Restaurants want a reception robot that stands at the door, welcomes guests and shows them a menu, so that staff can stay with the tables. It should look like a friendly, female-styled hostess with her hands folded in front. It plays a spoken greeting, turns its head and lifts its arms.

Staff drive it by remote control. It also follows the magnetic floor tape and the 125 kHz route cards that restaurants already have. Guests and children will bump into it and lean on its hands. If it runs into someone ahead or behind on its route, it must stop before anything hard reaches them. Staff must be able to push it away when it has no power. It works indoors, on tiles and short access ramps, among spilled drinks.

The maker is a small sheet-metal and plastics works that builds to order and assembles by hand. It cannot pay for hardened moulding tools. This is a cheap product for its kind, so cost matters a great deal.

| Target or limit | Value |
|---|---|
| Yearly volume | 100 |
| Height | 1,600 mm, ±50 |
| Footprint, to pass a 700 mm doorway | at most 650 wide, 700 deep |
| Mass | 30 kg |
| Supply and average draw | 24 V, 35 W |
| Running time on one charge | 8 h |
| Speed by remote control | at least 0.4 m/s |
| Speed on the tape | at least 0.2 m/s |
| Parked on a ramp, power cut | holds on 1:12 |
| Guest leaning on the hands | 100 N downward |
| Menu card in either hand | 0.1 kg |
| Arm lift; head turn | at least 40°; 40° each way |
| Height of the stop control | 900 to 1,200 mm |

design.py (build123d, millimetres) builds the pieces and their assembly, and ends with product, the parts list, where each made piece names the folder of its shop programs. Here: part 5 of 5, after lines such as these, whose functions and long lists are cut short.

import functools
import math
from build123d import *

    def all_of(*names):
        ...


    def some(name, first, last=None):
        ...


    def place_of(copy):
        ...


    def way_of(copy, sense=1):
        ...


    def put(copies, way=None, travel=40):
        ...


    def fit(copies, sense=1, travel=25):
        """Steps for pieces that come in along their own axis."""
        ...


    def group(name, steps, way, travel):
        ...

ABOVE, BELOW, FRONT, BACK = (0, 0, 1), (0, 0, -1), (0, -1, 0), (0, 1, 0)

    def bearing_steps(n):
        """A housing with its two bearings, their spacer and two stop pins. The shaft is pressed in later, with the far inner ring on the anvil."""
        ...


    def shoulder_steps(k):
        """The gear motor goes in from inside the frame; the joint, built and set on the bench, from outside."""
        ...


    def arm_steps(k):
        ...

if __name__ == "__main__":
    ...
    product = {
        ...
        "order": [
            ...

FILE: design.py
            *group("cover", [
                *put("Base cover-1"), *put("Well seal-1", BELOW, 20),
                *group("hatch frame", [*put("Hatch frame-1"), *fit(all_of("Hatch insert"))], FRONT, 20), *put("Large hood-1", (-1, 0, 0)), *put("Small hood-1", (1, 0, 0)),
                *fit(all_of("Sonar", "Person sensor")), *put("Bumper cushion-1", FRONT), *put("Bumper cushion-2", BACK), *put("Bumper-1", ABOVE, 30)], ABOVE, 1090),
            *fit(all_of("Cover screw")), *fit(all_of("Lift knob"), travel=40), *fit(all_of("Knob screw"), travel=45),
            *group("hatch", [
                *put("Hatch-1"), *fit(all_of("Main switch", "Fuse holder", "Charge socket"), travel=40),
                *fit(all_of("Panel nut"), travel=40)], way_of("Hatch-1"), 60),
            *fit(all_of("Hatch screw")), *put("Belt-1", ABOVE, 145), *fit(all_of("Waist screw")),
            *group("cross plate", [
                *put("Cross plate-1"),
                *group("shoulder frame", [*put("Shoulder frame-1"), *fit(some("Clinch nut", 1, 4) + all_of("Frame nut"), travel=10)], ABOVE, 30), *fit(all_of("Frame screw"))], ABOVE, 30),
            *fit(all_of("Mast screw")),
            *group("carrier", [*put("Board carrier-1"), *fit(some("Clinch nut", 5, 8), travel=10), *fit(some("Standoff", 5, 12), -1)], ABOVE, 135), *fit(all_of("Carrier screw")), *fit(["Cable bush-1"]),
            *fit(all_of("Angle sensor"), travel=45), *fit(some("Sensor nut", 1, 4), travel=36), *shoulder_steps(1), *shoulder_steps(0), *arm_steps(1), *arm_steps(0),
            *put("Shoulder cap-1", (1, 0, 0), 110), *put("Shoulder cap-2", (-1, 0, 0), 110), *fit(all_of("Cap screw")),
            *group("neck joint", [
                *put("Neck plate-1"), *fit(all_of("Neck nut"), travel=10), *group("neck housing", bearing_steps(3), ABOVE, 20), *fit(all_of("Housing screw")),
                *group("neck shaft", [*put("Neck shaft-1"), *fit(all_of("Neck swing pin"))], ABOVE, 70), *put("Circlip-3", BELOW, 25),
                *group("neck gear", [*put("Neck gear-1"), *put("Magnet-1", ABOVE)], BELOW, 20), *fit(all_of("Gear set screw")),
                *group("neck motor", [*put("Motor hanger-1"), *fit(["Cable bush-2"]), *put(all_of("Neck motor", "Neck motor shaft"), BELOW), *fit(all_of("Stepper screw")), *put("Neck pinion-1", ABOVE), *fit(all_of("Pinion set screw")),
                                      *put("Home sensor-1", BELOW), *fit(some("Sensor nut", 5, 6), travel=45)], BELOW, 30),
                *fit(all_of("Hanger screw"))], ABOVE, 80),
            *fit(all_of("Lip screw")), *fit(all_of("Servo board", "Computer")), *fit(some("Board screw", 5, 12)),
            *put("Neck-1", ABOVE, 120), *fit(all_of("Neck screw")), *put("Collar-1", ABOVE, 100),
            *group("chest front", [
                *put("Chest front-1"), *group("heart", [*put("Heart-1"), *fit(all_of("Heart insert")), *put("Microphone-1", BACK), *fit(["Screen-1"])], FRONT, 90), *put(all_of("Side lap", "Shoulder lap"), BACK, 15)], FRONT, 130),
            *fit(some("Shell screw", 1, 4), travel=125),
            *group("chest back", [*put("Chest back-1"), *put("Back frame-1", FRONT, 100), *fit(all_of("Stop body", "Stop head", "Stop gasket")), *fit(all_of("Stop nut")), *fit(all_of("Stop contacts"), -1)], BACK, 110),
            *fit(some("Shell screw", 5, 8), travel=50),
            *group("yoke", [*put("Head yoke-1"), *fit(some("Clinch nut", 9, 12), travel=10), *fit(all_of("Ear stud"), -1)], ABOVE, 30),
            *group("face bracket", [*put("Face bracket-1"), *fit(some("Standoff", 13, 16), -1)], ABOVE, 40), *fit(all_of("Yoke screw")),
            *put("Face board-1", FRONT), *put("Light guide-1", FRONT), *fit(all_of("Guide screw")), *put("Face mask-1", FRONT, 130),
            *group("face", [*put("Helmet front-1"), *put("Fringe-1", FRONT, 130), *put("Left lock-1", (1, 0, 0), 15), *put("Right lock-1", (-1, 0, 0), 15), *put("Visor-1", BACK, 130), *put("Helmet lap-1", BACK, 15),
                            *put("Temple block-1", (-1, 0, 0), 10), *put("Temple block-2", (1, 0, 0), 10)], FRONT, 135),
            *group("helmet back", [*put("Helmet back-1"), *put("Temple block-3", (-1, 0, 0), 10), *put("Temple block-4", (1, 0, 0), 10)], (0, 1, 0.3), 140), *fit(some("Shell screw", 9, 12)),
            *(step for n in (1, 2) for step in group(f"ear {n}", [*put(f"Ear-{n}"), *fit([f"Insert-{12 + n}"])], way_of(f"Ear-{n}"), 30)),
        ],
        "show": [
            {"move": {"roll": 500}, "seconds": 2}, {"light": True, "move": {"head turn": 35, "left shoulder": 45}, "seconds": 1.5}, {"move": {"head turn": -35, "right shoulder": 35}, "seconds": 1.6},
            {"move": {"head turn": 0, "right shoulder": 0}, "seconds": 1.2}, {"move": {"left shoulder": 0}, "seconds": 1.5}, {"move": {"roll": 0}, "seconds": 2},
        ],
        "spec": {"size": [None, None, 1600], "grams": 30000, "volts": 24, "watts": 35, "run_hours": 8,
                 "loads": [{"on": "Left hand-1", "newtons": 100, "way": BELOW, "at": [round(v) for v in place_of("Left hand-1").position]}]},  # a guest leans on the hands
    }
